A company that leases treatment machines to hospitals needs a radiotherapy linear accelerator system: a beam that turns round the patient, a motorised couch, and built-in X-ray imaging. Its machines work two shifts and treat about 60 patients a day, so an X-ray treatment may need nothing fitted by hand for each patient. Staff must see the patient's anatomy in the treatment position, and the treatment beam itself. A failed drive should be exchangeable without setting up the beam again.

The machine goes into existing rooms with a floor pit, 400 V three-phase supply and chilled water. The modulator cabinet (11 kV pulses) and the console are supplied separately.

| Need | Target or limit |
|---|---|
| Volume | 400 a year |
| Works cost, without cabinets | €1.2 million |
| X-rays; electrons | 6, 10, 15 MV; 6 to 20 MeV |
| Source to isocentre | 1,000 mm |
| Largest field there | 400 × 400 mm |
| Field outline, middle 180 mm | steps of 6 mm or finer |
| Free space, isocentre to head | at least 370 mm |
| Isocentre height | at most 1,450 mm |
| Beam's wander at isocentre | at most 1 mm radius |
| Full turn round the patient | within 70 s |
| Pit | 280 deep, 3,700 × 1,600 mm |
| Isocentre to rear wall | 3,200 mm |
| Free radius for the couch | 3,100 mm |
| Patient | 200 kg |
| Couch surface | from 850 mm or lower to at least 1,550 mm |
| Couch travel | 1,300 mm lengthwise, ±200 mm sideways, tilts ±2.5° |
| Couch under load (IEC TR 60977) | 5 mm sag, 0.5° roll |
| Leakage | IEC 60601-2-1 |
| Mass with foundation | 12,000 kg |
| Patient off the couch without mains | 2 min |

---

**Why the beam has to turn a corner**

Twenty MeV sets the accelerating guide's length. At 2856 MHz a cavity is half a wavelength long, 52.5 mm. Twenty-six of these and a 32 mm buncher make 1.40 m, or 14 MV/m. Pointed straight at the patient, guide and source distance alone would sweep 1.0 + 1.4 = 2.4 m, and the isocentre may stand only 1.45 m high. So the guide lies level behind the head, and a magnet turns the beam down.

A 90° magnet is smaller but spreads the energies over the target. I take 270°, which brings them together again. A 20 MeV beam on a 53 mm radius needs 0.068 T m / 0.053 m = 1.3 T on average. The head then sweeps just under 1,285 mm, and with the isocentre at 1,300 mm it clears the floor by about 17 mm.

A closed ring would carry the head more stiffly, but it blocks the couch from swinging and crowds electron treatments. An open C on one bearing wins, and its stiffness has to be earned.

**Where the microwave power stands**

A magnetron could ride on the gantry, but common S-band ones give about 3 MW. At an assumed 80 MΩ/m the guide takes 20² / (80 × 1.4) = 3.6 MW before losses. I choose a 5.5 MW klystron. With its tank and solenoid it weighs 430 kg, so it stands in the fixed stand and feeds the gantry through a waveguide rotary joint on the axis.

**Holding and turning seven tonnes**

The gantry is S355 plate: a 38.1 mm back plate, 19.05 mm side plates, and a 25.4 mm shear web from head to back plate, which carries the head when the gantry lies on its side. About 2.5 t of steel slabs balance it.

A preloaded crossed-roller ring, 1,055 mm across, carries everything. Taking 7 t at 1 m, the overturning moment is 69 kN m. The worst of the inner ring's sixteen M20 bolts sees 4 × 69 / (16 × 0.895) = 19 kN, far below its preload.

A toothed slewing ring would be the usual drive. The cost limit favours a plain ring and a plate-cut sprocket with 24B chain. Gearbox and chain give 340 × 92/13 = 2,406:1. The rated 7 kN m at 6°/s takes 0.73 kW of the motor's 1.5 kW. Imbalance with the imagers parked is estimated at 0.3 kN m; the rest covers deployed imagers and stopping. At the 14 kN m peak the chain pulls 14 / 0.558 = 25 kN, and it breaks at 160 kN. An encoder scale on the sprocket gives the true angle, so chain stretch doesn't enter it.

**Shaping the field inside 580 mm**

Only 580 mm lies between target and accessory face. Cast blocks would need fitting for each patient, so 120 motorised tungsten leaves shape the field. They fan out from the target, 520 mm from it; the middle forty pairs are 0.286° wide, or 5 mm at the isocentre. Two pairs of 76.2 mm high tungsten jaws above them close the rest.

With the gantry on its side the drives lift their loads. A 34 kg jaw needs 0.33 kN of 0.5, a carriage of about 40 kg needs 0.4 kN of 0.6, and a wide leaf 8 N of 20. One carriage run right across unbalances the collimator by 40 × 9.81 × 0.208 = 82 N m, against 450.

Tungsten and lead sit close round the target, because the same protection in steel further out would weigh much more.

**Imagers that fold away**

Three arms carry a kV source, a kV panel and a panel for the treatment beam. A straight slide would need about a metre behind the kV shoulders, and the gantry ends 855 mm behind them. Folding links of 545 and 570 mm fit.

With the source deployed and the gantry on its side, the shoulder holds roughly 50 kg at 1.1 m and 60 kg of links at 0.5 m: 0.83 kN m of its rated 1.0. The source's hand, 0.9 m from the elbow and 0.35 m from the wrist, asks about 0.52 kN m of the elbow's 0.6, forearm included, and 0.17 of the wrist's 0.245. Hollow reducers pass the motor leads. The source's two 16 mm high-voltage cables ride in a thin extra link above the upper arm.

**A couch that starts low and reaches far**

The lift rises 1,000 mm from a platform 332 mm above the floor. A single scissor would need arms over 1.2 m; a double one does it with 860 mm. Its price is force. At the bottom the platform rises 5.3 mm per millimetre of cylinder, so the patient and an estimated 540 kg of couch ask 740 × 9.81 × 5.3 = 38.5 kN of a 40 kN cylinder. Friction isn't in that, so the lift's lower stop must go up 100 mm, where the ratio is 3.7 and the force 740 × 9.81 × 3.7 = 26.9 kN. Steel boxes between each frame's arms resist roll when the top stands to one side.

Lengthwise, one stage would need fixed rails of 1.9 m on a 1.2 m pedestal. Two stages of 725 mm share the travel instead. Worm jacks tilt the top. With the patient's centre 480 mm ahead of the pitch pivots, the pitch jack, on a 300 mm lever, carries 200 × 9.81 × 480 / 300 = 3.1 kN of its 10. The whole couch swings on a chain-driven ring in the pit.

**What 400 a year asks of the pieces**

Frames are plate, cut and welded without dedicated tools; bearing seats are milled afterwards, since welding distorts them. Large curved covers are thermoformed ABS. Hand-laid glass fibre takes too much labour, and injection tools this size would never pay back. Forming needs draft and a clear pull, so the fairings leave their tools at 54°, and nose and crown are formed apart and glued.

Arm links are sand-cast A356 with 10 mm walls and 1.5° draft, closed by milled 6061 plates. Guide cells are turned copper. Their faces hold 0.03 mm for a 0.05 mm brazing gap, and the coupling cavities are skimmed in a cold test, because they shift 24 MHz per millimetre. Leaves, jaws, lead blocks, bearings, gearmotors, reducers, screw axes, detectors and the carbon top are bought.

**Crossing the turning joints**

A rotary cable chain rated for 400° serves the gantry's 370°. It holds four power cables, three signal cables and two water hoses. In the collimator a cable doubles back on itself behind twelve posts, clear of the beam. Three cables reach the couch through a slack loop in the pit.

**Building and servicing it**

The base frame is set in the pit first, then stand, ring and gantry. The beam line goes in as one unit, shimmed and dowelled so that the target is centred. The arm for the treatment-beam panel and most of the gantry's covers follow, then the leaf collimator, the two kV arms and last the couch. For a chain or motor change, a bolt through the upright enters a sprocket tooth gap and locks the gantry; the ring and beam line stay untouched. The gantry's servo racks sit on the side plates' outer faces, behind screwed covers.

**Check against the brief**

- Volume: the processes suit 400 a year. Cost: not costed; chain drives, plate weldments and formed covers serve it, but all parts must be priced before release.
- Energies: to be tested. At 20 MeV the magnet's coils are estimated to need their full 14 A, so coils and supply must be rated higher.
- Source distance: met, 1,000 mm.
- Field: missed along the leaves. The 80 mm tip radius cuts the middle to 394 mm; the carriages should open 1.6 mm further each, with shorter side plates. Under the leaves, 564 mm from the target, their front frames would then stand at 110.6 mm, where the beam's edge lies at 112.8, so they need a bevel there. Across the leaves it is 400 mm. The 28° primary cone also clips the corners, 249 mm from the middle, as is usual with a field this large; its size is measured along the axes.
- Outline: met, 5 mm over the middle 200 mm.
- Free space: met, 414 mm under the locating pins.
- Isocentre height: met, 1,300 mm.
- Beam wander: to be tested. Gantry sag alone is estimated at 0.9 mm, which leaves little for anything else. The side plates must be made stiffer, and the bearings' errors added to the sum.
- Full turn: met, 60 s plus ramps of about 0.2 s at 7 kN m.
- Pit: met in plan, 3,585 × 1,492 mm. In depth, 279.4 mm leaves only 0.6 for the tubes' rolling tolerance and for levelling: the stand pads must be made thinner, the posts of the couch's ring and of its drive shorter by as much, and the buyer asked how level the pits are. Rear wall: met, 2,865 mm. Couch radius: met, about 2,730 mm with the top to one side.
- Patient: the lift has about 4% in hand at 200 kg, and a third once its stop is raised; a load test must confirm it.
- Couch surface: met, 742 to 1,742 mm, and from 842 mm with the stop raised. Travels: met, 1,450 mm, ±245 mm and ±3°.
- Sag and roll: to be tested, and at risk. Estimates are 4.3 mm before guides and top are counted, and 0.49° before the base is. Those will use up the rest, so stage beam and scissor must be made stiffer, with all parts counted; this adds weight on the lift, and may raise the top by no more than the 8 mm left between 842 and 850.
- Leakage: to be tested. Shielding is thinnest along the beam pipe and the target holder's tunnel; the dose through both has to be calculated first.
- Mass: met, an estimated 10.7 t.
- Release without mains: to be tested. A 24 V battery opens the brakes; the top is drawn back by hand, and the couch sinks in an estimated 30 s.
- Drive exchange: missed for the target's slide, whose screws lie under the target's shielding. That lead must be cast in two, stepped against leakage, so that the part over the slide lifts off; the slide's way out has to be worked out. To be tested for the others, above all the carousel's and the dose chamber's, which sit under the beam line; they too need a way out that leaves it in place.
- Imaging: kV source and panel face each other across the isocentre, and the third panel comes under the beam. Their images are to be tested.
- Supplies: 400 V and chilled water have their inlets; the heat for the 25 kW exchanger is still to be summed.
- Two shifts: not shown. Wear of leaf drives, lift screw and cable chain at 60 patients a day must be worked out.

**Open points**

- The model that follows still lacks these changes.
- Its release waits for the prices, sums and tests named above, and for the lift's stop, the stiffer couch and gantry, room for levelling in the pit, the magnet's higher rating, the drives' ways out, the split lead, and the carriages' extra opening and bevelled frames.

design.py (build123d, millimetres) builds the pieces and their assembly, and ends with product, the parts list, where each made piece names the folder of its shop programs. Its other words: bodies: what moves as one, the first standing still; joins: how the copies of a body hold; joints: a tree, each at 0 in the pose drawn; loops: pins that close a linkage; couples: gears, screws, belts and cables; cables: drawn only; order: each copy with the way it comes from, and how far; show: about six seconds of the product at work; stands: false if it is held, hung or bolted down; mounted: what a wall, door or bench holds; slings: cloth or cord fast to two bodies; yearly: how many are made in a year; spec: the ratings, loads, sizes and flows of such a product; drives: what moves each axis; tools: tool points with their payload; tolerances: datums, sizes and fits that matter, by piece. Part 1 of 8:

FILE: design.py
"""C-arm radiotherapy linear accelerator: base frame, stand, gantry with beam line, collimator, three imaging arms and a six-axis couch.

The isocentre lies over the origin, the stand toward +y and the couch toward -y. Heights are counted from the room's floor;
the base frame stands in a pit, whose bottom is z = 0 of the assembly.
"""

import collections
import functools
import math
from contextlib import contextmanager

from build123d import *


def polar(radius, degrees):
    return (radius * math.cos(math.radians(degrees)), radius * math.sin(math.radians(degrees)))


def circle_of(diameter, count, start=0.0, at=(0, 0)):
    """The points of a bolt circle."""
    points = [polar(diameter / 2, start + 360 * k / count) for k in range(count)]
    return [(at[0] + u, at[1] + v) for u, v in points]


def corners(length, width, at=(0, 0)):
    """The points of a rectangular pattern."""
    return [(at[0] + a * length / 2, at[1] + b * width / 2) for a in SIDES for b in SIDES]


def mirrored(half):
    """A closed outline from its right half."""
    return [*half, *((-u, v) for u, v in reversed(half) if u)]


def about(size, middle=0.0):
    return (middle - size / 2, middle + size / 2)


# Main sizes
PIT = 279.4
ISO_Z = 1300
TARGET_Z = ISO_Z + 1000
SIDES = (-1, 1)

# Plate and sheet as stocked, named by their nearest millimetre
T2, T3, T5, T6, T10, T13, T16, T19, T25, T32, T38 = 1.9, 3.04, 4.76, 6.35, 9.53, 12.7, 15.88, 19.05, 25.4, 31.75, 38.1

# Metric screws: pitch, clearance hole (ISO 273), and head diameter and key of ISO 4762
PITCH = {3: 0.5, 4: 0.7, 5: 0.8, 6: 1, 8: 1.25, 10: 1.5, 12: 1.75, 16: 2, 20: 2.5}
CLEAR = {3: 3.4, 4: 4.5, 5: 5.5, 6: 6.6, 8: 9, 10: 11, 12: 13.5, 16: 17.5, 20: 22}
CAP_HEAD = {3: (5.5, 2.5), 4: (7, 3), 5: (8.5, 4), 6: (10, 5), 8: (13, 6), 10: (16, 8), 12: (18, 10), 16: (24, 14), 20: (30, 17)}

# Materials and finishes
STEEL, STRONG_STEEL, TOUGH_STEEL = "mild steel S235", "structural steel S355", "alloy steel 42CrMo4"
STAINLESS, COPPER = "stainless steel 304", "copper"
ALUMINIUM, SHEET_ALUMINIUM, CAST_ALUMINIUM, ABS = "aluminium 6061-T6", "aluminium 5052-H32", "aluminium A356", "ABS V0"
WHITE, PALE, GREY, DARK = "#f1f1ee paint", "#cfd1d4 paint", "#b4b7b5 paint", "#2b2d30 paint"
BLUE, ZINC = "#35568c paint", "zinc steel"
TUNGSTEN, HARD_LEAD = "tungsten heavy alloy", "lead"  # 18 and 11.3 g/cm3; such pieces come finished from a sintering works and a lead foundry

WALL = 6
DRUM_WALL, THROAT_WALL, CHEEK_WALL = 4.5, 5, 6.5
SEAM = 3
STRIP_X = 303  # the seams between the side covers and the middle strip
C_Y = 425  # the C is swept round a line at this y, level with the isocentre
NOSE_Y = -71  # the nose is turned about an upright here
BAND_R = 1190
FLANK_X = 555
# Control points (x, radius from the C's centre) of the covers' inside, from the throat over the flank to the crown
HEAD_SECTION = [(0, 738), (200, 738), (290, 741), (390, 747), (428, 749), (441, 760), (447, 795), (451, 820), (455, 845), (460, 880),
                (460, 910), (460, 940), (455, 980), (440, 1025), (398, 1110), (332, 1190), (300, 1236), (200, 1262), (80, 1274), (0, 1274)]
WAIST_SECTION = [(0, 738), (200, 738), (290, 741), (390, 747), (432, 750), (452, 765), (472, 800), (485, 822), (497, 843), (518, 882),
                 (530, 905), (541, 930), (555, 975), (555, 1020), (555, 1100), (555, 1190), (555, 1260), (555, 1330), (555, 1400), (555, 1470)]
FAIRING = {4: (420, 748), 5: (462, 724), 6: (690, 580), 7: (745, 545), 8: (745, 610), 9: (745, 770), 10: (745, 830), 11: (700, 872), 12: (555, 1000), 13: (555, 1040)}
FAIRING_TOP, FAIRING_BOTTOM = ((50, 66), (55, 77)), ((54, 66), (54, 73))  # degrees of the C over which the shoulder fairing rises, at its front and back
THROAT_RISE, THROAT_RISE_SPAN = 50, (92, 122)
HOOD_SEAM = [(990, 1770), (1400, 1965)]
FOOT_SEAM_ANGLE = 126
HOOD_EDGE = [(56, 1190), (48, 1190), (40, 1191), (32, 1194), (24, 1199), (17, 1219)]  # degrees and radius where the hood meets the drum
FOOT_BACK_Y, FOOT_Z = 990, 135
FOOT_ROWS = [((895, 803), (1335, 465)), ((830, 748), (1270, 400)), ((772, 715), (1210, 350)), ((772, 620), (1150, 300)),
             ((772, 450), (1090, 250)), ((772, 300), (1050, 200)), ((772, 190), (1030, 155)), ((772, 112), (1020, 112))]  # (y, z) at front and back
LEDGE_Z = 770
CHEEK_TURN = 54
NOSE_SEAM_Z, GLUE_LINE = 2465, 0.18
CROWN_END = [(0, 705), (STRIP_X, 765)]
DRUM_X, DRUM_RISE, DRUM_FULL, DRUM_BACK_Y = 552, 555, 2.62, 2015
DRUM_LEAN = 0.05  # draft of its ends
DRUM_STRAIGHT = 665
DRUM_LAP = 22
DRUM_VENTS = [(130, 560), (170, 660), (210, 660), (250, 560)]  # x and length
DRUM_VENT_Y, VENT_W = 1500, 18
NECK_Z, NECK_TOP_Z, NECK_R = 1878, 2050, 400
NECK_TOP = (424, 460, -36)  # half-axes and middle y
ARM_SLOT_Z, CABLE_SLOT_Z, ARM_SLOT_FRONT, ARM_SLOT_Y = (1100, 1310), (1495, 1570), (518, 1110), 1405
GUARD_X, GUARD_Z = (-10, 130), (1685, 1735)
FACE_Z = ISO_Z + 420
FACE_D, FACE_BORE, FACE_POSTS = 566, 480, corners(260, 450)
RANGE_FINDER_AT, LATCHES, LOCATING_PINS = (175, 20), circle_of(440, 2), corners(170, 380)
CONNECTOR, CONNECTOR_AT, CONNECTOR_SCREWS, FINDER_SCREWS = (110, 22), (0, -205), [(-63, 0), (63, 0)], [(0, -26), (0, 26)]
FACE_VENTS, FACE_VENT_W, FACE_VENT_Y, PLUG_AT, PLUG_D = [(5, 14), (30, 14), (80, 60)], 9, 318, (-270, 175), 22  # x and length of each vent

# Stand covers
STAND_Y, STAND_X, STAND_TOP, STAND_FULL = (2036, 2863), 635, 2600, 2.2
STAND_SPRING = 1965
DOOR_Z = (110, 2340)
STAND_EDGE = (105, 48)  # the rounded edge: along y, and inward
SCOOP_Y, SCOOP_Z, SCOOP_DEPTH = (2150, 2195, 2390), (630, 1975), 24
STOP_AT = (2470, 1160)
ROOF_VENTS = corners(90, 265, (0, 2450))

UPPER_THROAT, LOWER_THROAT = (-10, 52), (48, 144)  # degrees of the C that their tools span
DRUM_TOP_FRONT_Y, DRUM_BOTTOM_FRONT_Y = 630, 950
NECK_BORE = 716
STOP_HOLE = 22.5  # IEC 60947-5-1 panel hole

COVER_HOLE = 7
HEAD_SCREWS = [(-40, 2210)]
HOOD_SCREWS = [(1290, 1975)]
BOOM_SCREWS = [(720, 2200)]
CHEEK_SCREWS = [(1440, 1725), (1440, 900)]
FOOT_SCREWS, TOE_SCREWS = [(1255, 660)], [(1020, 600)]
CROWN_SCREWS = [(0, 310), (-100, -220), (100, -220)]
NOSE_LUG, NOSE_POST_R, NOSE_POST_ANGLE = (140, 350), 370, 24  # lugs in the nose, at its widest, are screwed to the head plate from under the neck
THROAT_SCREWS, THROAT_ANGLE = [(-60, 0), (60, 0)], 32
DRUM_TOP_SCREWS = [(0, 1510), (0, 1969)]
DRUM_BOTTOM_SCREWS = [(0, 1474), (0, 1969)]
DRUM_SIDE_SCREWS = [(1600, 900), (1920, 900), (1600, 1900), (1920, 1900)]
DRUM_SKIRT_SCREWS = [(1969, ISO_Z + s * (DRUM_STRAIGHT + 35)) for s in SIDES]
ROOF_SCREWS = [(0, 2210), (0, 2450)]
DOOR_SCREWS = [(2480, 1850), (2730, 1850), (2730, 330), (2480, 620)]

# Base frame
BEAM_W, BEAM_H, BEAM_X, BEAM_Y = 152.4, 254, 476, (850, 2839)
CROSS_BEAMS_Y = (1895, 2715)
PAD_W, PAD_X, PAD_Y = 207, 448.5, (1500, 2790)
PAD_BOLTS = corners(70, 440, (0, 2470))
WING_X, WING_Y = 693, (1970, 2839)
SPLICE_X, SPLICE_BOLTS = 620, [(x, z) for x in (-590, -310, 310, 590) for z in (60, 195)]
TUB_FLOOR_D, TUB_D, TIE_X, TIE_Z = 1492, 1400, 497, (-255, -60)
POST, POST_CIRCLE = 76.2, 595

# Slewing rings: outside, bore, bolt circles of the outer and the inner ring, bolt size and count
GANTRY_RING = (1055, 855, 1015, 895, 20, 16)
TABLE_RING = (755, 555, 715, 595, 16, 12)
RING_H, RING_STEP = 54, 9
# Each ring lies in a groove (outside, inside, depth) that is milled after welding, and one wall of which centres it; the loose rings between are ground
UPRIGHT_SEAT, GANTRY_SPROCKET_SEAT, BACK_PLATE_SEAT = (1055.1, 950, 4), (955, 850, 4), (948, 840, 2)
TABLE_SEAT, TABLE_SPROCKET_SEAT, CARRIER_SEAT = (660, 554.9, 2), (755.1, 650, 2), (768, 660, 2)
HEAD_SEAT, COLLIMATOR_SPROCKET_SEAT = (540.06, 486, 2), (495, 439.94, 2)
GRINDING = 0.4  # off each face
HUB_DOWEL, HUB_DOWELS = (12, 120), circle_of(GANTRY_RING[3], 2)

# Roller chains to ISO 606: pitch, roller, tooth width, teeth of sprocket and pinion, centre distance, plate height and pin length
GANTRY_CHAIN = (38.1, 25.4, 24, 92, 13, 975, 33.4, 53.4)  # 24B-1, breaking at 160 kN
TABLE_CHAIN = (25.4, 15.88, 16, 102, 17, 557, 21, 36.1)  # 16B-1
COLLIMATOR_CHAIN = (15.875, 10.16, 9, 120, 13, 411, 14.7, 19.6)  # 10B-1
CHAIN_INSIDE = {38.1: 25.4, 25.4: 17.02, 15.875: 9.65}  # between the inner plates, by pitch
TOOTH_TIP = 0.3  # of a roller, over the pitch circle
DRIVE_BOLTS, DRIVE_CASE, TABLE_DRIVE_BOLTS, TABLE_DRIVE_CASE = corners(170, 170), 200, corners(140, 140), 170
DRIVE_SHAFT, DRIVE_KEY, DRIVE_HUB = 60, (18, 4.4), (96, 76)  # keys to DIN 6885, shafts m6 in H7
TABLE_SHAFT, TABLE_KEY, TABLE_HUB = 50, (14, 3.8), (80, 38)
DRIVE_SHAFT_HOLE, TURN_SHAFT_HOLE, DRIVE_SLOT_W = 86, 25, 16
GANTRY_TAKE_UP, TABLE_TAKE_UP, COLLIMATOR_TAKE_UP = 38, 28, 21  # each gearmotor slides in slots, to take up 1.5% of its chain's length
TENSION_BAR, TENSION_GAP, TENSION_SCREWS = (220, 60), 25, [(-70, 32), (70, 32)]  # two screws push the gantry's down, and bear the chain's pull
TABLE_DRIVE_TURN, DRIVE_POSTS = -12, [(-128, 60), (-128, -20), (-230, -20)]
CARRIER_R, CARRIER_X, DECK_D = 680, 385, 1380
COUCH_BOLTS = [(x, -555) for x in (-180, -90, 0, 90, 180)] + [(x, -640) for x in (-120, 0, 120)]
COUCH_PAD_W, DOUBLER_R, DOUBLER_ANGLE = 490, 432, 44
DECK_SCREWS = corners(640, 700)
CABLE_WAY, SMALL_WAY, SPLICE_WAY, TUB_WAY = 70, 50, (-180, BEAM_H / 2), ((101, 107), (80, 150))

# Stand frame
PLINTH_X, PLINTH_H = 560, 106
UPRIGHT_X, UPRIGHT_Y, UPRIGHT_TOP, AXIS_WAY = 540, 2140, 1880, 810
FRAME_BACK_Y, PANEL_STAY, UPRIGHT_RIB = 2759, 100, (150, 762)
SIDE_FRAME_WINDOWS = [[(2330, 1080), (2700, 330), (2700, 1820), (2330, 1820)], [(2330, 80), (2660, 80), (2330, 750)]]
SPIDER, JOINT_BOLTS = (220, 940), circle_of(176, 4, 45)
PANEL_SCREWS = corners(1064, 1400, (0, 1050))
KLYSTRON_AT, CIRCULATOR_AT = (-280, 2620), (0, 2620)
TANK, TANK_H, SOLENOID_D, SOLENOID_H, KLYSTRON_H = (300, 400), 560, 290, 560, 420
SOLENOID_BOLTS, KLYSTRON_BOLTS = corners(250, 290), circle_of(210, 4, 45)
CIRCULATOR_H, CIRCULATOR_DROP, RF_PICKUPS = 300, 60, [(-55, 60), (-30, 60)]
DECK_WAYS, STAND_EARTH = [(380, 2680), (-130, 2330), (130, 2330), (0, 2330), (110, 2230)], (150, 680)

# Waveguide WR284 with round flanges
GUIDE_W, GUIDE_H, GUIDE_WALL, GUIDE_BEND = 76.2, 38.1, 2, 140
FLANGE_D, FLANGE_BOLTS = 135, corners(70, 92)
JOINT_Y = (2060, 2300)
FLANGE_SEAL, SEAL_CORD, SEAL_GROOVE = 90, 3, (4, 2.3)  # O-rings to ISO 3601, squeezed by 23%

# Bought units stand on a foot: screw size, and its pattern
FOOT_T = 5
FEET = {
    "Pulse tank": (10, 200, 430), "Water tank": (8, 220, 280), "Water pump": (8, 130, 150), "Heat exchanger": (8, 150, 300), "Gas system": (6, 150, 300),
    "Circulator": (6, 170, 170), "Rf driver": (6, 260, 200), "Control node": (6, 260, 200), "Power supply": (6, 260, 110), "Servo rack": (6, 260, 200),
    "Contactor": (6, 180, 80), "Inlet panel": (6, 260, 60), "Kv generator": (10, 440, 400), "Gun driver": (6, 260, 200), "Water manifold": (6, 260, 200),
    "Fan tray": (6, 260, 200), "Ring encoder head": (4, 50, 0), "Limit switch": (4, 50, 0), "Laser guard": (6, 180, 0), "Chamber slide": (5, 240, 0),
    "Carousel drive": (5, 100, 0), "Target slide": (4, 100, 56), "Leaf controller": (4, 170, 0), "Couch node": (5, 200, 0), "Water inlet": (6, 120, 0),
    "Magnet supply": (6, 260, 110), "Field lamp": (5, 70, 0), "Collimator distributor": (4, 170, 0), "Oil cooler": (5, 136, 80),
}
SOCKET_ROWS = (0, -70)
CABINETS = {  # height, sockets in a row, and rows
    "Leaf controller": (24, 5, 1), "Rf driver": (180, 5, 1), "Control node": (130, 11, 2), "Servo rack": (160, 9, 2), "Power supply": (150, 8, 1),
    "Contactor": (110, 5, 1), "Inlet panel": (90, 11, 1), "Kv generator": (360, 7, 1), "Gun driver": (150, 5, 1), "Couch node": (12, 7, 1),
    "Magnet supply": (150, 5, 1), "Collimator distributor": (24, 6, 1),
}
BATTERY = (98, 65, 151)  # a 24 V pack on the power supply's end, for getting the patient off the couch without mains
# Where they stand on their plates
SOLE_UNITS = [("Pulse tank", KLYSTRON_AT), ("Water tank", (220, 2680)), ("Water pump", (260, 2430)), ("Water inlet", (-430, 2362))]
# Water lies to the left; the live units lie to the right, roofed by the upright's rib, with their sockets to the back
UPRIGHT_UNITS = [("Heat exchanger", (-330, 597)), ("Gas system", (-330, 273)), ("Contactor", (340, 540)), ("Inlet panel", (330, 680))]
DECK_UNITS = [("Circulator", CIRCULATOR_AT), ("Rf driver", (-330, 2290)), ("Control node", (330, 2290)), ("Servo rack", (330, 2520)), ("Power supply", (-330, 2475))]

# Read heads face a magnetic scale; limit switches face bare steel, and drop out over a hole a degree past the range
SENSOR_H, SCALE_W, SCALE_T, LIMIT_HOLE = 91, 20, 1.4, 22
TABLE_SCALE_R, TABLE_LIMIT_R, TABLE_RANGE, TABLE_WAY = 260, 234, 95, 420
GANTRY_SCALE_R, GANTRY_LIMIT_R, GANTRY_RANGE, WIND_UP_WAY = 388, 362, 185, 680
TABLE_SENSORS = [("Ring encoder head", (0, TABLE_SCALE_R)), ("Limit switch", (0, TABLE_LIMIT_R))]
# The gantry's one hole passes both switches either way; the second to drop out stops it. A geared cam switch on its drive counts whole turns,
# and opens the safety loop a degree later
GANTRY_SENSORS = [("Ring encoder head", (0, GANTRY_SCALE_R)), *(("Limit switch", polar(GANTRY_LIMIT_R, s * (GANTRY_RANGE + 1) - 90)) for s in SIDES)]
# Cables and hoses cross the gantry's bearing in a chain that rolls between a fixed drum and a turning trough
WIND_UP_DRUM, WIND_UP_L, DRUM_BOLTS, TROUGH_BOLTS = 300, 150, corners(100, 240), circle_of(710, 4, 45)

# Gantry frame
HUB = (945, 845)
FRAME_X = 310  # the side plates' inner faces
BACK_PLATE = [(0, 130), (240, 130), (340, 180), (490, 450), (490, 2150), (340, 2420), (240, 2470), (0, 2470)]
SIDE_PLATE = [(1000, 2420), (1000, 1830), (1195, 1500), (1195, 1100), (1030, 830), (810, 670), (810, 175)]
SIDE_WINDOWS = [((1290, 1560), (1000, 1220)), ((1090, 1400), (2105, 2300)), ((1300, 1520), (1440, 1680)), ((1650, 1870), (1625, 1735))]  # the last is the fans' inlet
BOOM_PLATE = [(1000, 2420), (-240, 2420), (-240, 2100), (500, 2100), (790, 1995), (1000, 1830)]
HEAD_Z, HEAD_R, HEAD_BACK_Y, HEAD_BORE = 2100, 400, 450, 119
FLOOR_WEB_Z, FLOOR_WEB_Y = 778, 975
TONGUE_W, FLOOR_TONGUE_Y, GUARD_TONGUE_Y, THROAT_RESTS = 400, 892, 1073, [(-200, 435), (200, 435)]  # they back the ends of the throat covers
MID_WEB_Y, GUARD_SHELF_Z, GUARD_Y = 1225.1, 1660, 1200
SHOULDER_BOX, SHOULDER_BOX_Y = (152.4, 101.6, T10, 200), 1295  # a closed section takes the twist of a kV arm
BACK_COVER_SCREWS = corners(900, 1300, (0, ISO_Z))
RIGHT_UNITS = [("Servo rack", (1760, 1120)), ("Control node", (1760, 1400)), ("Servo rack", (1760, 1680)), ("Gun driver", (1720, 2090))]
LEFT_UNITS = [(name, at) for name, (_, at) in zip(("Servo rack", "Control node", "Fan tray", "Water manifold"), RIGHT_UNITS)]
FLOOR_UNITS = [("Magnet supply", (0, 1850)), ("Kv generator", (0, 1540))]
FLOOR_WAY, GANTRY_EARTH = (270, 1420), (220, 1850)
MANIFOLD_PORTS, MANIFOLD_ROWS = range(95, -96, -38), (30, 62)  # supply and return

# Counterweight: slabs between the side plates, and trim slabs outside them
WEIGHT_SLAB = [(0, 130), (220, 130), (305, 165), (305, 770), (0, 770)]
WEIGHT_SLABS, WEIGHT_RODS = 13, corners(440, 330, (0, 510))
TRIM_SLAB, TRIM_SLABS, TRIM_BOLTS = ((1290, 1935), (360, 870)), 4, corners(440, 300, (1620, 600))
TRIM_TOE, TOED_SLABS = ((890, 1935), (235, 560)), 2  # the inner ones reach into the feet, and balance the head's tungsten and lead
TOE_BOLTS = corners(200, 210, (1030, 410))  # bolted on, these toes stiffen the side plate under the MV arm

# Beam line
BEAM_LINE_Z = TARGET_Z + 60
# Standing-wave guide in the pi/2 mode: accelerating cavities half a wavelength apart at 2856 MHz, and a flat coupling cavity between each two.
CELL_D, CELL_L, IRIS_D, CELLS, BUNCHER_L = 127, 52.5, 10, 24, 32
# With their coupling holes, all cavities resonate at 2856 MHz. The coupling cavities cannot be dented (24 MHz a millimetre):
# they are skimmed to within 1 MHz in a cold test of the clamped stack, before brazing
CAVITY_D, EXIT_CAVITY_D, BUNCHER_CAVITY_D, FED_CAVITY_D = 80.04, 80.25, 80.17, 79.25
COUPLING_D, COUPLING_L, CELL_WEB = 75.27, 4, 4
COUPLING_HOLE, COUPLING_HOLES = 25, circle_of(46, 2)  # a coupling of 4.5%
TUNER_D, TUNER_WALL = 8, 1.5  # after brazing, each cavity is tuned by denting the floors of two blind holes
CELL_SPIGOT, BRAZE_GAP = (100, 3), 0.05
REAR_WEB_Y, FRONT_WEB_Y, GUIDE_WEB_TOP = 1500, 300, 110
WEB_X, SHIM_PITCH, WEB_SHIM_Z, DECK_SHIM_Y = FRAME_X - T3, 190, -65, -5  # the shims are fitted to the welded frame, and centre the target
GUIDE_WEB_SCREWS, MAGNET_DECK_SCREWS = about(SHIM_PITCH, WEB_SHIM_Z), about(SHIM_PITCH, DECK_SHIM_Y)
DECK_DOWEL, DECK_TONGUE, TONGUE_SCREWS = (6, 40), 240, (-100, 100)
GUIDE_FLANGE_D, GUIDE_BOLTS, COIL_BOLTS = 230, circle_of(206, 4, 45), corners(270, 120)
WR284, FEED_IRIS, FEED_FLOOR, PUMP_HOLE, RF_WINDOW_H = (72.1, 34), (32, 24), 42, 15, 75
COOLING_TUBE, COOLING_TUBE_Y = (9.525, 7.525), (262, 1665)
TARGET_TUBE, TARGET_TUBE_R, TARGET_TUBE_LEG, EXIT_HOLE = (6.35, 4.75), 12.7, 45, 6.5
CF_D, CF_T, CF_NECK, CF_BOLTS, CF_GASKET, BEAM_BELLOWS_L = 70, 12.7, 8, circle_of(58.7, 6), (48.2, 36.8, 2), 48  # DN40 CF to ISO 3669
# Achromatic 270 degree magnet with a stepped gap: the beam crosses the poles' straight edge at 45 degrees, and turns back in the narrow gap
LOOP_R, MAGNET, MAGNET_T, POLE_D, COIL_D, COIL_DEPTH = 53, 203.2, 101.6, 136, 186, 64
POLE_EDGE, POLE_STEP, POLE_DROPS = -33, 29, (25, 7.6)  # along the loop's axis from the pole's middle, and how far the face lies back before each
CHAMBER_R, CHAMBER_WAY, CHAMBER_WALL, YOKE_R = 64, 10, 8, 88  # the ground yoke sets the poles' gap, 1.7 wider than the welded chamber
SLIT_AT, SLIT, SLIT_D, LOOP_AXIS = 52, (26, 12.7), 6, 135  # passes 3% of energy either way
SLIT_TUBE_AT, SLIT_TUBE_L, SLIT_TUBE_HOLE, SLIT_BOSS = 60, 100, 6.4, (14, 90)  # an unbroken water tube runs through slit and chamber
SLIT_SHIELD, SLIT_SHIELD_TOP, SLIT_SHIELD_KEY, SLIT_DRAIN = (about(130), (-130, 110)), 2565, 8, (-45, -40)
MAGNET_BOLTS, MAGNET_FEET = [(u, v) for u, v in corners(164, 164) if u < 0 or v > 0], (-110, -68)
MAGNET_SINK = (25, 12.7)  # bolt heads and nuts lie sunk, so that the shields pass over them
MAGNET_DECK_Z, MAGNET_DECK_Y = 2255, (-195, 190)
PRIMARY_D, PRIMARY_L, PRIMARY_BOLTS, CONE_ANGLE = 150, 78, circle_of(170, 4, 45), 28
CAROUSEL_R, CAROUSEL_Z, CAROUSEL_PORTS, CAROUSEL_SCREWS = 100, 2160, 6, circle_of(34, 3)
FILTER_HEIGHTS, FILTER_SCREWS, CAROUSEL_PORT = {"6 MV": 19, "10 MV": 27, "15 MV": 34}, 74, 64
MIRROR_Z, MIRROR = CAROUSEL_Z + 16, (60, (-23, 32))  # its width, and its bounds along the lamp's axis
LAMP_Y = -115
# For the field light the dose chamber slides out of the way; the beam is locked out until it is back
CHAMBER_STROKE, CHAMBER_SLIDE_AT, CHAMBER_TABLE_H, CHAMBER_SCREWS = 100, (-80, -76), 26, circle_of(24, 2)
HEAD_UNITS = [("Chamber slide", CHAMBER_SLIDE_AT), ("Field lamp", (0, LAMP_Y)), ("Carousel drive", (0, CAROUSEL_R))]
DECK_SLIDE = [("Target slide", (190, 0))]
TARGET_STROKE, HOLDER_SCREWS = 40, [(143, 0), (167, 0)]
# Tungsten and lead enclose the target; steel plate lies round them
TARGET_SHIELD, SHIELD_SLOT = (about(400), (-195, 185)), 240
HOSE_BAY = [(90, 0), (126, 0), (126, 45), (90, TARGET_SHIELD[1][1])]  # the target's hoses swing into it when the target is drawn out
MAGNET_HOOD, MAGNET_HOOD_TOP, HOOD_BOLTS, HOOD_BOLT_SINK = (about(320), (-200, 150)), 2550, corners(280, 280, (0, -30)), 12
TOP_SHIELD, TOP_SHIELDS, TOP_SHIELD_BOLTS = [(0, -270), (200, -270), (295, -170), (295, 190), (0, 190)], 4, corners(500, 260, (0, 10))
SHIELD_POST = 45
SIDE_SHIELD, SIDE_SHIELDS, SIDE_SHIELD_BOLTS = ((-170, 600), (2110, 2370)), 2, [(60, 2240), (480, 2240)]
FRONT_SHIELD, FRONT_SHIELDS, FRONT_SHIELD_BOLTS = [(0, -345), (200, -345), (300, -250), (300, -200), (0, -200)], 4, [(-170, -260), (170, -260)]
GUIDE_SHIELD_Y, GUIDE_SHIELDS, GUIDE_SHIELD_BOLTS = (335, 1290), 3, corners(300, 560, (0, 680))
SHELF_SLOT, SHELF_WAYS = (about(150), (1375, 1930)), [(-130, 1800), (236, 1850)]
HEAD_WAY, MAGNET_DECK_WAY, WEB_WAYS = (170, 110), (170, -135), [(-220, -110), (220, -110)]

COLLIMATOR_RING, COLLIMATOR_RING_H = (540, 440, 520, 460, 8, 12), (18, 5)
TURN_DRIVE_BOLTS, TURN_SHAFT, TURN_KEY, TURN_HUB = circle_of(100, 2), 16, (5, 2.3), (40, 22)
BOX, BOX_Z, BOX_SCREWS = 190, 1845, (-70, 70)
JAW, JAW_LUG, JAW_FACE_R = (103, 246, 76.2), (20, 28), 190  # along its travel, across, high
HEEL_L, HEEL_W, HEEL_H = 17, (120, 80), 50  # a heel covers the primary cone behind a jaw that stands past the middle
HEEL_NOTCH = [(62, 0), (62, BOX_Z + 20), (46, BOX_Z + 60)]  # half of it, in each wall
JAW_Z, JAW_OPEN = (1981, 1891), (68, 86)  # upper and lower, open for a field of 400
JAW_TRAVEL, JAW_STOP = (99, 94), 12  # to 100 and 20 past the middle, at the isocentre; there the lug meets a screw in the side wall
ROD_D, ROD_SPIGOT, ROD_BUSH, JAW_RODS, JAW_SCREW = 20, (10, 5), (23, 10), 105, 137  # bushes to ISO 3547
LEAD, LEAD_D, LEAD_L, LEAD_BOLTS = 2, 10, 335, [(0, -22), (0, 22)]
LEAD_NUT_D, LEAD_NUT_BOLTS = 16, [(0, -15), (0, 15)]
LEAF_Z, LEAF_H, LEAF_L, LEAF_STROKE, LEAF_TIP_R = 1785, 65, 150, 76.5, 80
LEAF_RAIL, COMB_T, LEAF_PLAY = (2, 3), T3, 0.06  # even leaves have a rail above and odd ones below, which runs in a comb
LEAF_R, LEAF_GAP, LEAF_TONGUE = 520, 0.1, (0.4, 28)  # the leaves are wedges that fan out from the target, tongued and grooved
NARROW_LEAF, WIDE_LEAF = 0.286, 0.56  # degrees: 5 and 10 at the isocentre
LEAF_PITCHES = [WIDE_LEAF] * 10 + [NARROW_LEAF] * 40 + [WIDE_LEAF] * 10
LEAF_ROWS, LEAF_MOTOR_D = (21, -7, 7, -21), 8
NUT_X, NUT = 143, (6, 10)
BANK_OPEN = 104
BANK_W, BANK_H, BANK_RODS, BANK_SCREW = 320, 98, 122, 148
BANK_FRAMES, MOTOR_PLATE_X, BANK_END_X, CARRIAGE_SCREW_PITCH = (5, 55), 156, 272, 56
MLC_D, FIELD = 710, 236
SPROCKET_WAY, LEAF_DECK_WAYS = (155, 100), corners(450, 450)
# The collimator's cable doubles back on itself: it rolls between the bearing's inside and a ring of posts, which keeps it out of the beam
LOOP_POSTS, CABLE_LOOP_R, CABLE_LOOP_TURN = circle_of(190, 12), (210, 168, 112), 235
MLC_UNITS = [("Leaf controller", (0, s * 300)) for s in SIDES]
BOARD, BOARD_T, BOARD_HOLES, BOARD_POST = (90, 60), 1.6, corners(80, 50), 10

# Imaging arms. In an arm's own frame the joints turn about z, and z = 0 is the top of the upper arm
KV_SHOULDER, KV_LINKS = (635, 1160), (545, 570)
PANEL_WRIST, PANEL_TURN = (850, 1030), 67  # stowed
SOURCE_WRIST, SOURCE_TURN = (-990, 1010), 8
MV_SHOULDER, MV_LINKS, MV_WRIST = (-272, 882), (385, 345), (-540, 1360)  # (-height, y)
MV_CRANK = 105  # its cradle carries the panel this much further ahead; centred under the beam, that stands 1370 to 1730 from the target
MV_BOX, MV_BOX_AT = (139.7, 101.6, T10), (21, 151)  # a closed section behind the shoulder takes the arm's twist
UPPER_R, UPPER_H, FORE_R, FORE_H = 108, 190, (94, 80), 185
ARM_WALL, ARM_EDGE, ARM_DRAFT, LINK_GAP = 10, 26, 1.5, 15
CABLE_LINK_R, CABLE_LINK_Z, CABLE_LINK_H, CABLE_LINK_PLAY = 100, 206, 54, 0.6
LINK_SPIGOT = (127, 120.65, 8)  # wide enough for the high-voltage cables to pass aslant
# Joint units: flange, its bolt circle and screw, spigot, output, its bolt circle and screw, motor, and where reducer, motor, brake and encoder end
SHOULDER_UNIT = (189, 172, 8, 155, 125, 95, 12, 140, (70, 126, 148, 161))
ELBOW_UNIT = (159, 145, 6, 130, 105, 76, 10, 115, (64, 115, 140, 155))
WRIST_UNIT = (133, 120, 6, 106, 86, 64, 8, 90, (60, 105, 128, 142))
UNIT_BORE, UNIT_FLANGE, ARM_RATIO, UNIT_PIN, DIAMOND = 36, 10, 161, (7, 4), (2.5, 3.9)

# Flat panel housings, in the wrist's frame: they face -x
SMALL_WALL, SMALL_DRAFT = 4, 3
PANEL_X, PANEL_Y, PANEL_H = (-215, -130, -90), (-485, 130), 572
PANEL_WINDOW = ((-440, 20), about(490))
TRAY_X, DETECTOR_BOLTS, TRAY_BOLTS = -150, corners(400, 440, (-210, 0)), (-370, -180, 10)
PANEL_RIM_SCREWS, PANEL_BACK_SCREWS, PANEL_NECK = (-380, 20), (-380, -210), (-170, 50)
HUB_R = 50

# X-ray source housing, in the wrist's frame: it faces +x
SOURCE_X, SOURCE_Y, SOURCE_Z = (-215, 52, 257), (-590, -95), (-225, 335)
SOURCE_SLOPE = [(-215, 25), (-140, 200), (-15, 331)]
SOURCE_LEDGE_Z, SOURCE_LEDGE_SLOPE, SOURCE_LEAN = 75, 28, 8  # over the ledge, the wall toward the room leans in further
FOCUS_Y = -400
TUBE_BOLTS, BLADE_BOLTS, SOURCE_FACE_SCREWS = corners(80, 50, (0, -250)), corners(150, 150, (FOCUS_Y, 0)), corners(200, 330, (FOCUS_Y, 0))
SOURCE_BACK_SCREWS = (-285, -195)
# The tube's oil cooler draws air through the wall toward the stand, and lets it out lower down
COOLER_UNITS, COOLER_H = [("Oil cooler", (160, -185))], 130
SOURCE_VENT, SOURCE_VENTS = 11, [(x, z + v) for x in range(115, 206, 18) for z in (COOLER_H / 2, -110) for v in range(-45, 46, 18)]

BASE_Y, BASE_W = (-1815, -525), 620
BASE_COVER_Y, BASE_COVER_W, BASE_COVER_Z, BASE_NOSE = (-1840, -475), 670, (11.65, 138.65), ((138.65, -690), (37.65, -475))
LIFT_WAY = (about(512), (-1775, -795))
BELLOWS_Y, BELLOWS_W, BELLOWS_R, PLEAT, PLEATS = (-1810, -760), 630, 70, 26, 28  # at full lift the cloth is drawn out to four fifths
BELLOWS_SCREWS = corners(538, 700, (0, -1285))
# Double scissor on hardened pivots in flanged plain bushes (ISO 3547)
SCISSOR_L, SCISSOR_W, SCISSOR_RISE, LIFT_TRAVEL = 860, 70, 105, 1000
SCISSOR_BELLY = (98, 170)  # the arms' depth where they bend most, and how far from each end it begins
PIVOT_Y, PIVOT_Z, PIVOT_D, TRUNNION_S, TRUNNION_D = -850, 75, 25, 65, 50
# A box section in each frame keeps its two arms in step when the top stands to one side; the outer frames' lie off-centre, to pass the inner arms
INNER_BRACE, INNER_BRACE_AT, OUTER_BRACE, OUTER_BRACE_AT = (152.4, 63.5, T10), (650, 0), (152.4, 50.8, T10), (104, -13)
PIVOT_BUSH, BUSH_FLANGE = (28, 15), (35, 1.5)
# Shim packs, made up to 0 to 6 at assembly, take up the scatter of plate and welds and leave 0.2 of play.
# The fixed pivots locate the scissor across; nothing on the travelling ones is wider than their tracks, so they float
SHIM, SHIM_PLAY, PIVOT_WASHER = 3, 0.2, (40, 4)
RIB_X, RIB_Y, RIB_TOP, PLY = 215, (-1765, -805), 130, T19 + BUSH_FLANGE[1] + SHIM + SHIM_PLAY
PIVOT_END_X = RIB_X + T19 + SHIM + SHIM_PLAY / 2
ROLLER_D, COLLAR_W, LIFT_ROD_END = 52, 15, 40
PLATFORM_Z, PLATFORM_W, PLATFORM_Y = 332, 596, (-1858, -712)
RIB_SCREWS = (-1750, -1620, -1290, -1020, -900)
PLATFORM_BAR_L, PLATFORM_BARS = 500, (-1668, -1142, -1058)  # they carry the lateral rails' load to the ribs
# Stages
STAGE_H, BLOCK_BOLTS = 36, corners(50, 35)
AXIS_H, AXIS_Y, SMALL_SERVO = 42, (-35, 76), 40  # a screw axis holds a ball nut of 28 (DIN 69051) and, beside it, a servo of 40 square
LATERAL_TRAVEL, LATERAL_RAILS, LATERAL_RAIL_L, LATERAL_SCREW_Y = 245, (-1710, -1100, -830), 594, -1410
RAIL_PITCH, SLIDE_BAR, COVER_SLOT, COVER_CABLE_Y = 60, (64, T10), 11, -1180  # the lateral stage stands on bars that pass slots too narrow for a finger
STAGE_TRAVEL, STAGE_RAIL_X, STAGE_RAIL_L = 725, 110, 1560
# The beam has one section throughout, and its tail never enters the housing, so the trough stays filled; a safety edge guards its nose
BEAM_MIDDLE, STAGE_BEAM, BEAM_BAR_W, BEAM_WAY, BEAM_FLOAT, SLIDING_GAP = -1825, (350, 1570), 69.85, (62, -1640), 7, 4
SAFETY_EDGE_T = 25
BEAM_BLOCKS, SLED_BLOCKS = LATERAL_RAILS[:2], (-1825, -2180)
BEAM_DRIVE_Y, SLED_DRIVE_Y = -1285, -1640
SLED_Y, SLED_W = (-2580, -1770), 430
HOUSING_Y, HOUSING_W, SKIRT_Z, HOUSING_Z = (-1870, -700), 612, (299, 388.5), (396, 509)
KEYPAD_Y, SIDE_PANEL_Y, PENDANT_X, PENDANT_HOLES = (-1230, -790), (-1700, -1240), 205, [(-12, 0), (12, 0)]
SIDE_PANE, SIDE_PANE_AT = (160, 56, 1.5), (110, 36)
HANDLE_Y, HANDLE_PITCH, CORD_COIL = -2200, 300, (17, 14)  # radius and turns of a pendant's cord
# Pitch and roll
TILT_H, PITCH_Y, PITCH_X, ROLL_Y, TILT = 50, -1900, 60, (-1870, -2465), 3
PITCH_JACK, ROLL_JACK = (0, -2200), (110, -2030)  # both hang in the pitch frame: one pushes on the sled, the other on the roll plate
JACK_CASE, JACK_FLANGE, JACK_WORM, JACK_MOTOR_END = ((-62, 38), about(85), 74), (132, 12), -32, -192
JACK_SCREW_D, JACK_STROKE, JACK_PIN, JACK_PIN_Z, JACK_WAY = 20, 34, 10, 10 - TILT_H, 30
PIVOT_BOLTS, JACK_BOLTS, FORK_BOLTS = [(-36, 0), (36, 0)], corners(24, 110, (12, 0)), [(-30, 0), (30, 0)]
TOP_Y, TOP_W, TOP_H, TOP_BOLTS = (-2690, -520), 530, 75, corners(132, 60, (0, -2445))
NOTCH_PITCH, INDEX_Y = 140, -1560
TOP_SEAMS, TOP_SEAM = range(-2580, -1979, 120), (3, 0.8)
TILT_BELLOWS_SCREWS = corners(366, 560, (0, -2175))

NUT_BOLTS, COUCH_EARTH = [(0, -15), (0, 15)], (170, -1310)

# Stays: length, and where the screw's head bears if the cover slopes there
HEAD_STAY, BOOM_STAY, TOE_STAY, CROWN_STAY, BROW_STAY = (131, 137.1), (179.4, 188), (212.5, 221.1), 104, (83.3, 91.5)
THROAT_STAY, DRUM_END_STAY, DRUM_BACK_STAY = 62, 45.5, 22
DRUM_SKIRT_STAY = (55, 60.5)
BUTTON_HEAD = {5: (9.5, 2.75, 3), 6: (10.5, 3.3, 4)}  # ISO 7380: diameter, height, key
HEX_NUT = {10: (16, 8.4), 16: (24, 14.8), 20: (30, 18)}  # ISO 4032: across flats, height
TIE_ROD, TIE_WASHER = 580, (37, 21, 3)  # long enough for slabs at the top of their rolling tolerance; washer to ISO 7089

X, Y, Z = Vector(1, 0, 0), Vector(0, 1, 0), Vector(0, 0, 1)
CUT, KEEP = Mode.SUBTRACT, Mode.INTERSECT
FAR = 4000
PIECES, TAPS = {}, []


def level(z):
    """Sketch plane for (x, y), facing up."""
    return Plane.XY.offset(z)


def under(z):
    """Plane for (x, -y), facing down."""
    return Plane((0, 0, z), X, -Z)


def back(y):
    """Plane for (-x, z), facing the stand's back."""
    return Plane((0, y, 0), -X, Y)


def reverse(plane):
    """The same plane, facing the other way; its second coordinate changes sign."""
    return Plane(plane.origin, plane.x_dir, -plane.z_dir)


def flipped(points):
    return [(u, -v) for u, v in points]


def side(x):
    """Sketch plane for (y, z), facing +x."""
    return Plane.YZ.offset(x)


def front(y):
    """Sketch plane for (x, z), facing the couch."""
    return Plane.XZ.offset(-y)


def facing(origin, normal, x_dir=None):
    """A place whose z points along normal."""
    normal = Vector(normal)
    return Plane(origin, x_dir or (Y if abs(normal.X) > 0.9 else X), normal).location


def block(xs, ys, zs, mode=Mode.ADD):
    """A box between the given bounds."""
    with Locations((sum(xs) / 2, sum(ys) / 2, sum(zs) / 2)):
        Box(*(abs(b - a) for a, b in (xs, ys, zs)), mode=mode)


def disc(diameter, z0, z1, points=((0, 0),), on=Plane.XY, mode=Mode.ADD):
    """Cylinders along the normal of a plane."""
    with Locations(*(on.location * Pos(u, v, (z0 + z1) / 2) for u, v in points)):
        Cylinder(diameter / 2, abs(z1 - z0), mode=mode)


def bore(diameter, points=((0, 0),), on=Plane.XY):
    """Holes right through."""
    disc(diameter, -FAR, FAR, points, on, CUT)


def slots(width, points, run):
    """Slots right through, each from a point so far along y."""
    with BuildSketch(mode=Mode.PRIVATE) as sketch, Locations(*shifted(points, (0, run / 2))):
        SlotCenterToCenter(abs(run), width, 90)
    window(sketch.sketch)


def tapped(size, points, on, depth=None, through=False):
    """Threads into the face that the plane lies on; blind ones with the tap drill's run-out and point."""
    depth, core = depth or 2 * size, round(size - PITCH[size] + 0.01, 1) / 2
    floor = depth + 3 * PITCH[size]
    tip = [(0, -depth)] if through else [(core, -depth), (core, -floor), (0, -floor - 0.6 * core)]
    hole = Solid.revolve(Face(Wire.make_polygon([(r, 0, z) for r, z in [(0, 0), (size / 2, 0), (size / 2, -depth), *tip]])), 360, Axis.Z)
    add([hole.moved(on.location * Pos(u, v)) for u, v in points], mode=CUT)
    for u, v in points:
        ends = [[round(c, 3) for c in on.from_local_coords((u, v, z))] for z in (0, -depth)]
        TAPS.append({"male": False, "d": size, "pitch": PITCH[size], "from": ends[0], "to": ends[1]})


def end_threads(size, points, half_width):
    """Threads at (y, z) in both ends of a piece that lies along x."""
    tapped(size, points, side(half_width))
    tapped(size, flipped(points), reverse(side(-half_width)))


def blind_hole(diameter, depth):
    """What a drill and reamer take out below z = 0."""
    points = [(0, 0), (diameter / 2, 0), (diameter / 2, -depth), (0, -depth - 0.3 * diameter)]
    return Solid.revolve(Face(Wire.make_polygon([(r, 0, z) for r, z in points])), 360, Axis.Z)


def thread(male, diameter, pitch, z0, z1):
    """Lists a bought piece's thread on its own axis."""
    TAPS.append({"male": male, "d": diameter, "pitch": pitch, "from": [0, 0, z0], "to": [0, 0, z1]})


def outline(points, radius=0.0, on=Plane.XY):
    """A polygon with rounded corners."""
    with BuildSketch(on) as sketch:
        with BuildLine():
            Polyline(*points, close=True)
        make_face()
        if radius:
            fillet(sketch.vertices(), radius)
    return sketch.sketch


def oblong(us, vs, radius=0.0, on=Plane.XY):
    """A rectangle between the given bounds."""
    return outline([(us[0], vs[0]), (us[1], vs[0]), (us[1], vs[1]), (us[0], vs[1])], radius, on)


def plate(sketch, thickness):
    extrude(sketch, thickness, dir=Z)


def prism(sketch, reach=FAR):
    normal = sketch.faces()[0].normal_at()
    return Part([Solid.extrude(face.translate(-reach * normal), 2 * reach * normal) for face in sketch.faces()])


def window(sketch, reach=FAR):
    """Cuts the sketch through, to both sides of its plane."""
    add(prism(sketch, reach), mode=CUT)


def turned(profile):
    """A solid of revolution about z from (radius, z) points."""
    revolve(outline(profile, on=Plane.XZ), Axis.Z)


def piece_name(function):
    return function.__name__.removeprefix("make_").replace("_", " ").capitalize()


def made(material, finish):
    """Lists the function's piece as made in the shop."""

    def enter(function):
        PIECES[piece_name(function)] = {"folder": function.__name__.removeprefix("make_"), "material": material, "finish": finish}
        return functools.cache(function)

    return enter


def bought(name, finish, kg, material="steel"):
    """Lists the function's piece as bought, with the tapped holes that it draws."""

    def enter(function):
        entry = PIECES[piece_name(function)] = {"bought": name, "finish": finish, "material": material, "grams": round(1000 * kg, 1)}

        @functools.cache
        @functools.wraps(function)
        def build():
            TAPS.clear()
            shape = function()
            if TAPS:
                entry["threads"] = list(TAPS)
            return shape

        return build

    return enter


def box_tube(width, height, wall, length):
    """A length of rectangular tube along z."""
    with BuildPart() as part:
        plate(oblong(about(width), about(height), 2 * wall), length)
        window(oblong(about(width - 2 * wall), about(height - 2 * wall), wall))
    return part.part


def tube(outside, inside, length):
    with BuildPart() as part:
        disc(outside, 0, length)
        bore(inside)
    return part.part


def ease(value, start, end):
    """Rises smoothly from 0 at start to 1 at end."""
    t = min(max((value - start) / (end - start), 0), 1)
    return t * t * (3 - 2 * t)


def mix(a, b, share):
    return tuple(u + (v - u) * share for u, v in zip(a, b))


def steps(start, end, count):
    return [start + (end - start) * k / count for k in range(count + 1)]


def faired(points, t):
    """The point at t of the cubic B-spline over the control points; t counts them from 0."""
    padded = [mix(points[1], points[0], 2), *points, mix(points[-2], points[-1], 2)]
    k = min(int(t), len(points) - 2)
    u = t - k
    weights = ((1 - u) ** 3, 3 * u**3 - 6 * u * u + 4, -3 * u**3 + 3 * u * u + 3 * u + 1, u**3)
    return tuple(sum(w * p[i] for w, p in zip(weights, padded[k : k + 4])) / 6 for i in range(len(points[0])))


def surface(rows):
    """One smooth face lofted through rows of points."""
    curves = [Edge.make_spline([Vector(p) for p in row], parameters=list(range(len(row)))) for row in rows]
    return Shell.make_loft([Wire([curve]) for curve in curves]).face()


def skin(face, outward, wall=WALL):
    """The wall of a formed cover, laid on the outside of its tool's face."""
    add(Solid.thicken(face, math.copysign(wall, face.normal_at().dot(Vector(outward)))))


def on_c(radius, degrees):
    """(y, z) on the C, counted from its top."""
    rise, run = polar(radius, degrees)
    return (C_Y + run, ISO_Z + rise)


def c_section(degrees):
    """Control points of the C's section; ahead of the arc a degree stands for 17.5 mm of the straight head."""
    flank, band, crown = ease(degrees, -18, 46), ease(degrees, 5, 50), 1 - 0.7 * ease(degrees, 0, 26)
    shares = [flank] * 13 + [(3 * flank + band) / 4, (flank + band) / 2] + [band] * 5
    points = [mix(a, b, share) for a, b, share in zip(HEAD_SECTION, WAIST_SECTION, shares)]
    rise = THROAT_RISE * ease(degrees, *THROAT_RISE_SPAN)
    return [(x, r - rise * ease(r, 975, 765) if r < BAND_R else BAND_R + (r - BAND_R) * crown) for x, r in points]


def c_point(x, radius, degrees):
    """A point of the section, carried along the C, the straight head and round the nose."""
    if degrees >= 0:
        return (x, *on_c(radius, degrees))
    y = C_Y + 17.5 * degrees
    if y >= NOSE_Y:
        return (x, y, ISO_Z + radius)
    across, ahead = polar(x, math.degrees((NOSE_Y - y) / 400))
    return (across, NOSE_Y - ahead, ISO_Z + radius)


def arch(half_width, rise, full, degrees):
    """(x, height) on a full ellipse, in the direction of that many degrees from its top."""
    up, across = polar(1, degrees)
    reach = (abs(across) ** full + abs(up) ** full) ** (-1 / full) if up > 0 else 1 / abs(across)
    return (half_width * across * reach, rise * up * reach)

@functools.cache
def hood_face():
    return surface([[c_point(*faired(c_section(a), t), a) for t in steps(1.5, 16.75, 46)] for a in steps(-50, 58, 36)])


@functools.cache
def nose_face():
    section = [faired(HEAD_SECTION, t) for t in steps(3, 15.5, 38)]
    return surface([[(polar(x, a)[1], NOSE_Y - polar(x, a)[0], ISO_Z + r) for x, r in section] for a in steps(-69, 69, 18)])


@functools.cache
def crown_face():
    def radius_at(x, degrees):
        section = c_section(degrees)
        line = [faired(section, t) for t in steps(19, 14.3, 235)]
        a, b = next((pair for pair in zip(line, line[1:]) if pair[1][0] >= x), line[-2:])
        return mix(a, b, (x - a[0]) / (b[0] - a[0]))[1]

    rows = []
    for a in steps(-50, 18, 44):
        y = C_Y + 17.5 * a
        radii = [(x, radius_at(math.hypot(x, min(y - NOSE_Y, 0)), a)) for x in steps(-315, 315, 30)]
        rows.append([c_point(x, r, a) if a >= 0 else (x, y, ISO_Z + r) for x, r in radii])
    return surface(rows)


@functools.cache
def throat_face(start, end):
    def row(a):
        half = c_section(a)[:5]
        return [c_point(*faired([(-x, r) for x, r in half[:0:-1]] + half, t), a) for t in steps(1.7, 6.3, 14)]

    return surface([row(a) for a in steps(start, end, round((end - start) / 4))])


@functools.cache
def cheek_face():
    def row(a):
        section, from_end = c_section(a), min(a, 180 - a)
        for k, (x, r) in FAIRING.items():
            upright = ease(k, 4, 6) * ease(k, 10, 8)
            r += upright * (r / math.sin(math.radians(max(from_end, 58))) - r)
            span = mix(*(FAIRING_TOP if a < 90 else FAIRING_BOTTOM), ease(k, 7, 10))
            section[k] = mix(section[k], (x, r), ease(from_end, *span))
        return [c_point(*faired(section, t), a) for t in steps(1.67, 15.67, 42)]

    return surface([row(a) for a in steps(47, 129, 41)])


@functools.cache
def foot_face():
    section = c_section(FOOT_SEAM_ANGLE)
    near, far = section[0][1], BAND_R + 40
    ribs = [(*on_c(near, FOOT_SEAM_ANGLE + a), *on_c(far, FOOT_SEAM_ANGLE + a)) for a in (-3, 0, 3)] + [(*a, *b) for a, b in FOOT_ROWS]

    def point(s, t):
        rib, (x, r) = faired(ribs, s), faired(section, t)
        y, z = mix(rib[:2], rib[2:], (r - near) / (far - near))
        x += (FLANK_X - x) * 0.6 * ease(s, 1.5, 7) * ease(t, 1.5, 4.5)
        below = max(ISO_Z - DRUM_STRAIGHT - z, 0) / (DRUM_RISE + WALL)
        return (x * (1 - DRUM_LEAN * below * ease(below, 0, 0.15)) * (1 - below**DRUM_FULL) ** (1 / DRUM_FULL), y, z)

    return surface([[point(s, t) for t in steps(1.67, 15.67, 42)] for s in steps(0, len(ribs) - 1, 30)])


def drum_line(inset, reach=90, count=46):
    """(x, height) round one end of the drum."""
    line = [arch(DRUM_X - inset, DRUM_RISE - inset, DRUM_FULL, a) for a in steps(-reach, reach, count)]
    return [(x * (1 - DRUM_LEAN * h / DRUM_RISE), h) for x, h in line]


@functools.cache
def drum_face(way, front_y):
    """The drum's upper (1) or lower (-1) end."""
    return surface([[(x, y, ISO_Z + way * (DRUM_STRAIGHT + h)) for x, h in drum_line(DRUM_WALL, 92)] for y in steps(front_y, DRUM_BACK_Y + 15, 10)])


def stand_inset(y):
    """How far the stand's inside lies within its outline."""
    past = max(STAND_Y[0] + STAND_EDGE[0] - y, y - STAND_Y[1] + STAND_EDGE[0], 0) / STAND_EDGE[0]
    return WALL + STAND_EDGE[1] * past**2


@functools.cache
def roof_face():
    def point(a, y):
        x, h = arch(STAND_X - stand_inset(y), STAND_TOP - STAND_SPRING - stand_inset(y), STAND_FULL, a)
        return (x, y, STAND_SPRING + h)

    return surface([[point(a, y) for y in steps(STAND_Y[0] - 10, STAND_Y[1] + 10, 36)] for a in steps(-58, 58, 20)])


@functools.cache
def door_face():
    def point(y, z):
        inset = stand_inset(y)
        above = max(z - STAND_SPRING, 0) / (STAND_TOP - STAND_SPRING - inset)
        scoop = ease(y, *SCOOP_Y[:2]) * ease(y, SCOOP_Y[2], SCOOP_Y[1]) * ease(z, SCOOP_Z[0] - 30, SCOOP_Z[0] + 30) * ease(z, SCOOP_Z[1] + 30, SCOOP_Z[1] - 30)
        tuck = 30 * (max(DOOR_Z[0] + 90 - z, 0) / 90) ** 2
        return ((STAND_X - inset) * (1 - above**STAND_FULL) ** (1 / STAND_FULL) - SCOOP_DEPTH * scoop - tuck, y, z)

    return surface([[point(y, z) for y in steps(STAND_Y[0] - 10, STAND_Y[1] + 10, 48)] for z in steps(DOOR_Z[0] - 12, DOOR_Z[1] + 12, 90)])


def beyond_line(a, b, gap):
    """In the side view, all that lies to the left of the line from a to b, and gap more."""
    along = (Vector(b) - Vector(a)).normalized()
    left = Vector(-along.Y, along.X)
    start = Vector(a) - left * gap
    return outline([start - along * FAR, start + along * FAR, start + (along + left) * FAR, start + (left - along) * FAR], on=side(0))


def neck_opening():
    with BuildSketch(level(NECK_TOP_Z - 60)) as opening:
        with Locations((0, NECK_TOP[2])):
            Ellipse(NECK_TOP[0] + SEAM, NECK_TOP[1] + SEAM, rotation=0)
    extrude(opening.sketch, 120, mode=CUT)


def band_disc(radius):
    with BuildSketch(side(0)) as sketch:
        with Locations((C_Y, ISO_Z)):
            Circle(radius)
    return sketch.sketch.rotate(Axis((0, C_Y, ISO_Z), X), 180)


def offcut(edge, way, outward):
    """What a cutter that points along way takes off outward of a row of points."""
    plane = Plane((0, 0, 0), z_dir=way)
    seen = lambda point: Vector(*tuple(plane.to_local_coords(point))[:2])
    with BuildSketch(plane) as sketch:
        with BuildLine():
            line = Spline(*map(seen, edge))
            start, end = line @ 0 - 30 * (line % 0), line @ 1 + 30 * (line % 1)
            Polyline(line @ 1, end, end + seen(outward), start + seen(outward), start, line @ 0)
        make_face()
    return prism(sketch.sketch)


def seam_offcut(face, wall, seam, way):
    """The offcut of a cover whose outside is to end on the seam's plane."""
    line, edge = max(face.intersect(seam).edges(), key=lambda e: e.length), []
    for t in steps(0, 1, 30):
        out = face.normal_at(line @ t)
        out *= math.copysign(1, out.dot(way))
        across = out - seam.z_dir * out.dot(seam.z_dir)
        edge.append(line @ t + across * wall / across.dot(out))
    return offcut(edge, way, 800 * seam.z_dir)


def drum_lap():
    """Trims both sides of the drum's lower end, where they go under the C's covers."""
    radius = BAND_R - DRUM_LAP
    heights = [(x, DRUM_STRAIGHT + h) for x, h in drum_line(DRUM_WALL, 96, 64) if x > 0 and DRUM_STRAIGHT + h < radius - 5]
    edge = [Vector(x, C_Y + math.sqrt(radius**2 - h**2), ISO_Z - h) for x, h in heights]
    right = offcut(edge, DRUM_TRIM_WAY, -1000 * Y) & Solid.make_box(FAR, FAR, FAR)
    add([right, right.mirror(Plane.YZ)], mode=CUT)


def left_hand(right):
    with BuildPart() as part:
        add(right.mirror(Plane.YZ))
    return part.part


def foot_holes(name, at=(0, 0)):
    return sorted(set(corners(*FEET[name][1:], at)))


def foot(name):
    """The mounting foot of a bought unit."""
    size, length, width = FEET[name]
    block(about(length + 3 * size), about(max(width + 3 * size, 24)), (0, FOOT_T))
    bore(CLEAR[size], foot_holes(name))


def seats(units):
    """The tapped holes for the units on a plate."""
    for name, at in units:
        bore(FEET[name][0], foot_holes(name, at))


def sockets(name):
    size, length, _ = FEET[name]
    _, count, rows = CABINETS[name]
    return [(x, y) for y in SOCKET_ROWS[:rows] for x in steps(*about(length - 16 * size), count - 1)]


def cabinet(name):
    """A case on its foot, with keyed sockets on top."""
    (size, length, width), height = FEET[name], CABINETS[name][0]
    with BuildPart() as part:
        foot(name)
        block(about(length - 5 * size), about(max(width, 60)), (0, height))
        for at in sockets(name):
            plate(outline(shifted([(-7, -20), (7, -16), (7, 16), (-7, 20)], at), on=level(height)), 6)
    return part.part


def ring_bolts(ring, inner):
    return circle_of(ring[3 if inner else 2], ring[5], 180 / ring[5])


def race(ring, inner, height=RING_H, step=RING_STEP, plain_holes=False):
    """One ring of a bearing, with the rollers drawn as a ridge of the inner one; it stands step proud of the other."""
    track, middle, ridge = (ring[0] + ring[1]) / 4, (height + step) / 2, height / 8
    r = track - 0.05 * inner
    path = [(r, middle - ridge), (r + ridge, middle), (r, middle + ridge)]
    with BuildPart() as part:
        if inner:
            turned([(ring[1] / 2, step), (r, step), *path, (r, height + step), (ring[1] / 2, height + step)])
        else:
            turned([(ring[0] / 2, 0), (r, 0), *path, (r, height), (ring[0] / 2, height)])
        if plain_holes:
            bore(CLEAR[ring[4]], ring_bolts(ring, inner))
        else:
            tapped(ring[4], ring_bolts(ring, inner), level(height + step * inner), height, through=True)
    return part.part


def pitch_radius(chain, pinion):
    return chain[0] / 2 / math.sin(math.pi / chain[4 if pinion else 3])


def sprocket(chain, pinion):
    """The toothed plate of a sprocket or its pinion; each flank is an arc about the next roller's seat."""
    (pitch, roller, width), count = chain[:3], chain[4 if pinion else 3]
    radius, seat, step = pitch_radius(chain, pinion), 0.51 * roller, 360 / count
    tip, flank = radius + TOOTH_TIP * roller, pitch - seat
    lead = math.degrees(math.acos((radius**2 + tip**2 - flank**2) / (2 * radius * tip)))
    a, b, c = circle_of(2 * radius, count)[:3]
    points = [mix(a, b, seat / pitch), polar(tip, step - lead), polar(tip, lead), mix(b, a, seat / pitch), mix(b, c, seat / pitch)]
    with BuildLine() as tooth:
        for start, end, bend in zip(points, points[1:], (-flank, -tip, -flank, seat)):
            RadiusArc(start, end, bend)
    with BuildSketch() as teeth:
        make_face([edge.rotate(Axis.Z, k * step) for k in range(count) for edge in tooth.edges()])
    plate(teeth.sketch, width)


def ground(stock):
    """What is left of a plate's thickness when both faces are ground."""
    return stock - 2 * GRINDING


def ring_groove(seat, on):
    """Cuts a ring's seat into the face that the plane lies on."""
    add(tube(*seat).moved(on.offset(-seat[2]).location), mode=CUT)


def shroud(chain):
    """The diameter within which a sprocket may be thicker than its teeth."""
    return 2 * pitch_radius(chain, False) - chain[6] - 4


def ring_sprocket(chain, stock, seat):
    """A sprocket that sits on a bearing's ring."""
    sprocket(chain, False)
    disc(shroud(chain), 0, ground(stock))
    ring_groove(seat, level(ground(stock)))


def roller_chain(chain):
    """Its side plates straddle the teeth; the pinion lies toward +y."""

    def loop(grow):
        big, small = (pitch_radius(chain, pinion) + grow for pinion in (False, True))
        lean = math.degrees(math.asin((big - small) / chain[5]))
        (ax, ay), (bx, by) = polar(big, lean), polar(small, lean)
        with BuildSketch() as sketch:
            with BuildLine():
                ThreePointArc((-ax, ay), (0, -big), (ax, ay))
                ThreePointArc((-bx, chain[5] + by), (0, chain[5] + small), (bx, chain[5] + by))
                for s in SIDES:
                    Line((s * ax, ay), (s * bx, chain[5] + by))
            make_face()
        return sketch.sketch

    (roller, width), (height, pin), inside = chain[1:3], chain[6:], CHAIN_INSIDE[chain[0]]
    with BuildPart() as part:
        plate(loop(height / 2).translate((0, 0, (width - pin) / 2)), pin)
        window(loop(-height / 2))
        extrude(loop(TOOTH_TIP * roller + 0.04).translate((0, 0, (width - inside) / 2)), inside, dir=Z, mode=CUT)
    return part.part
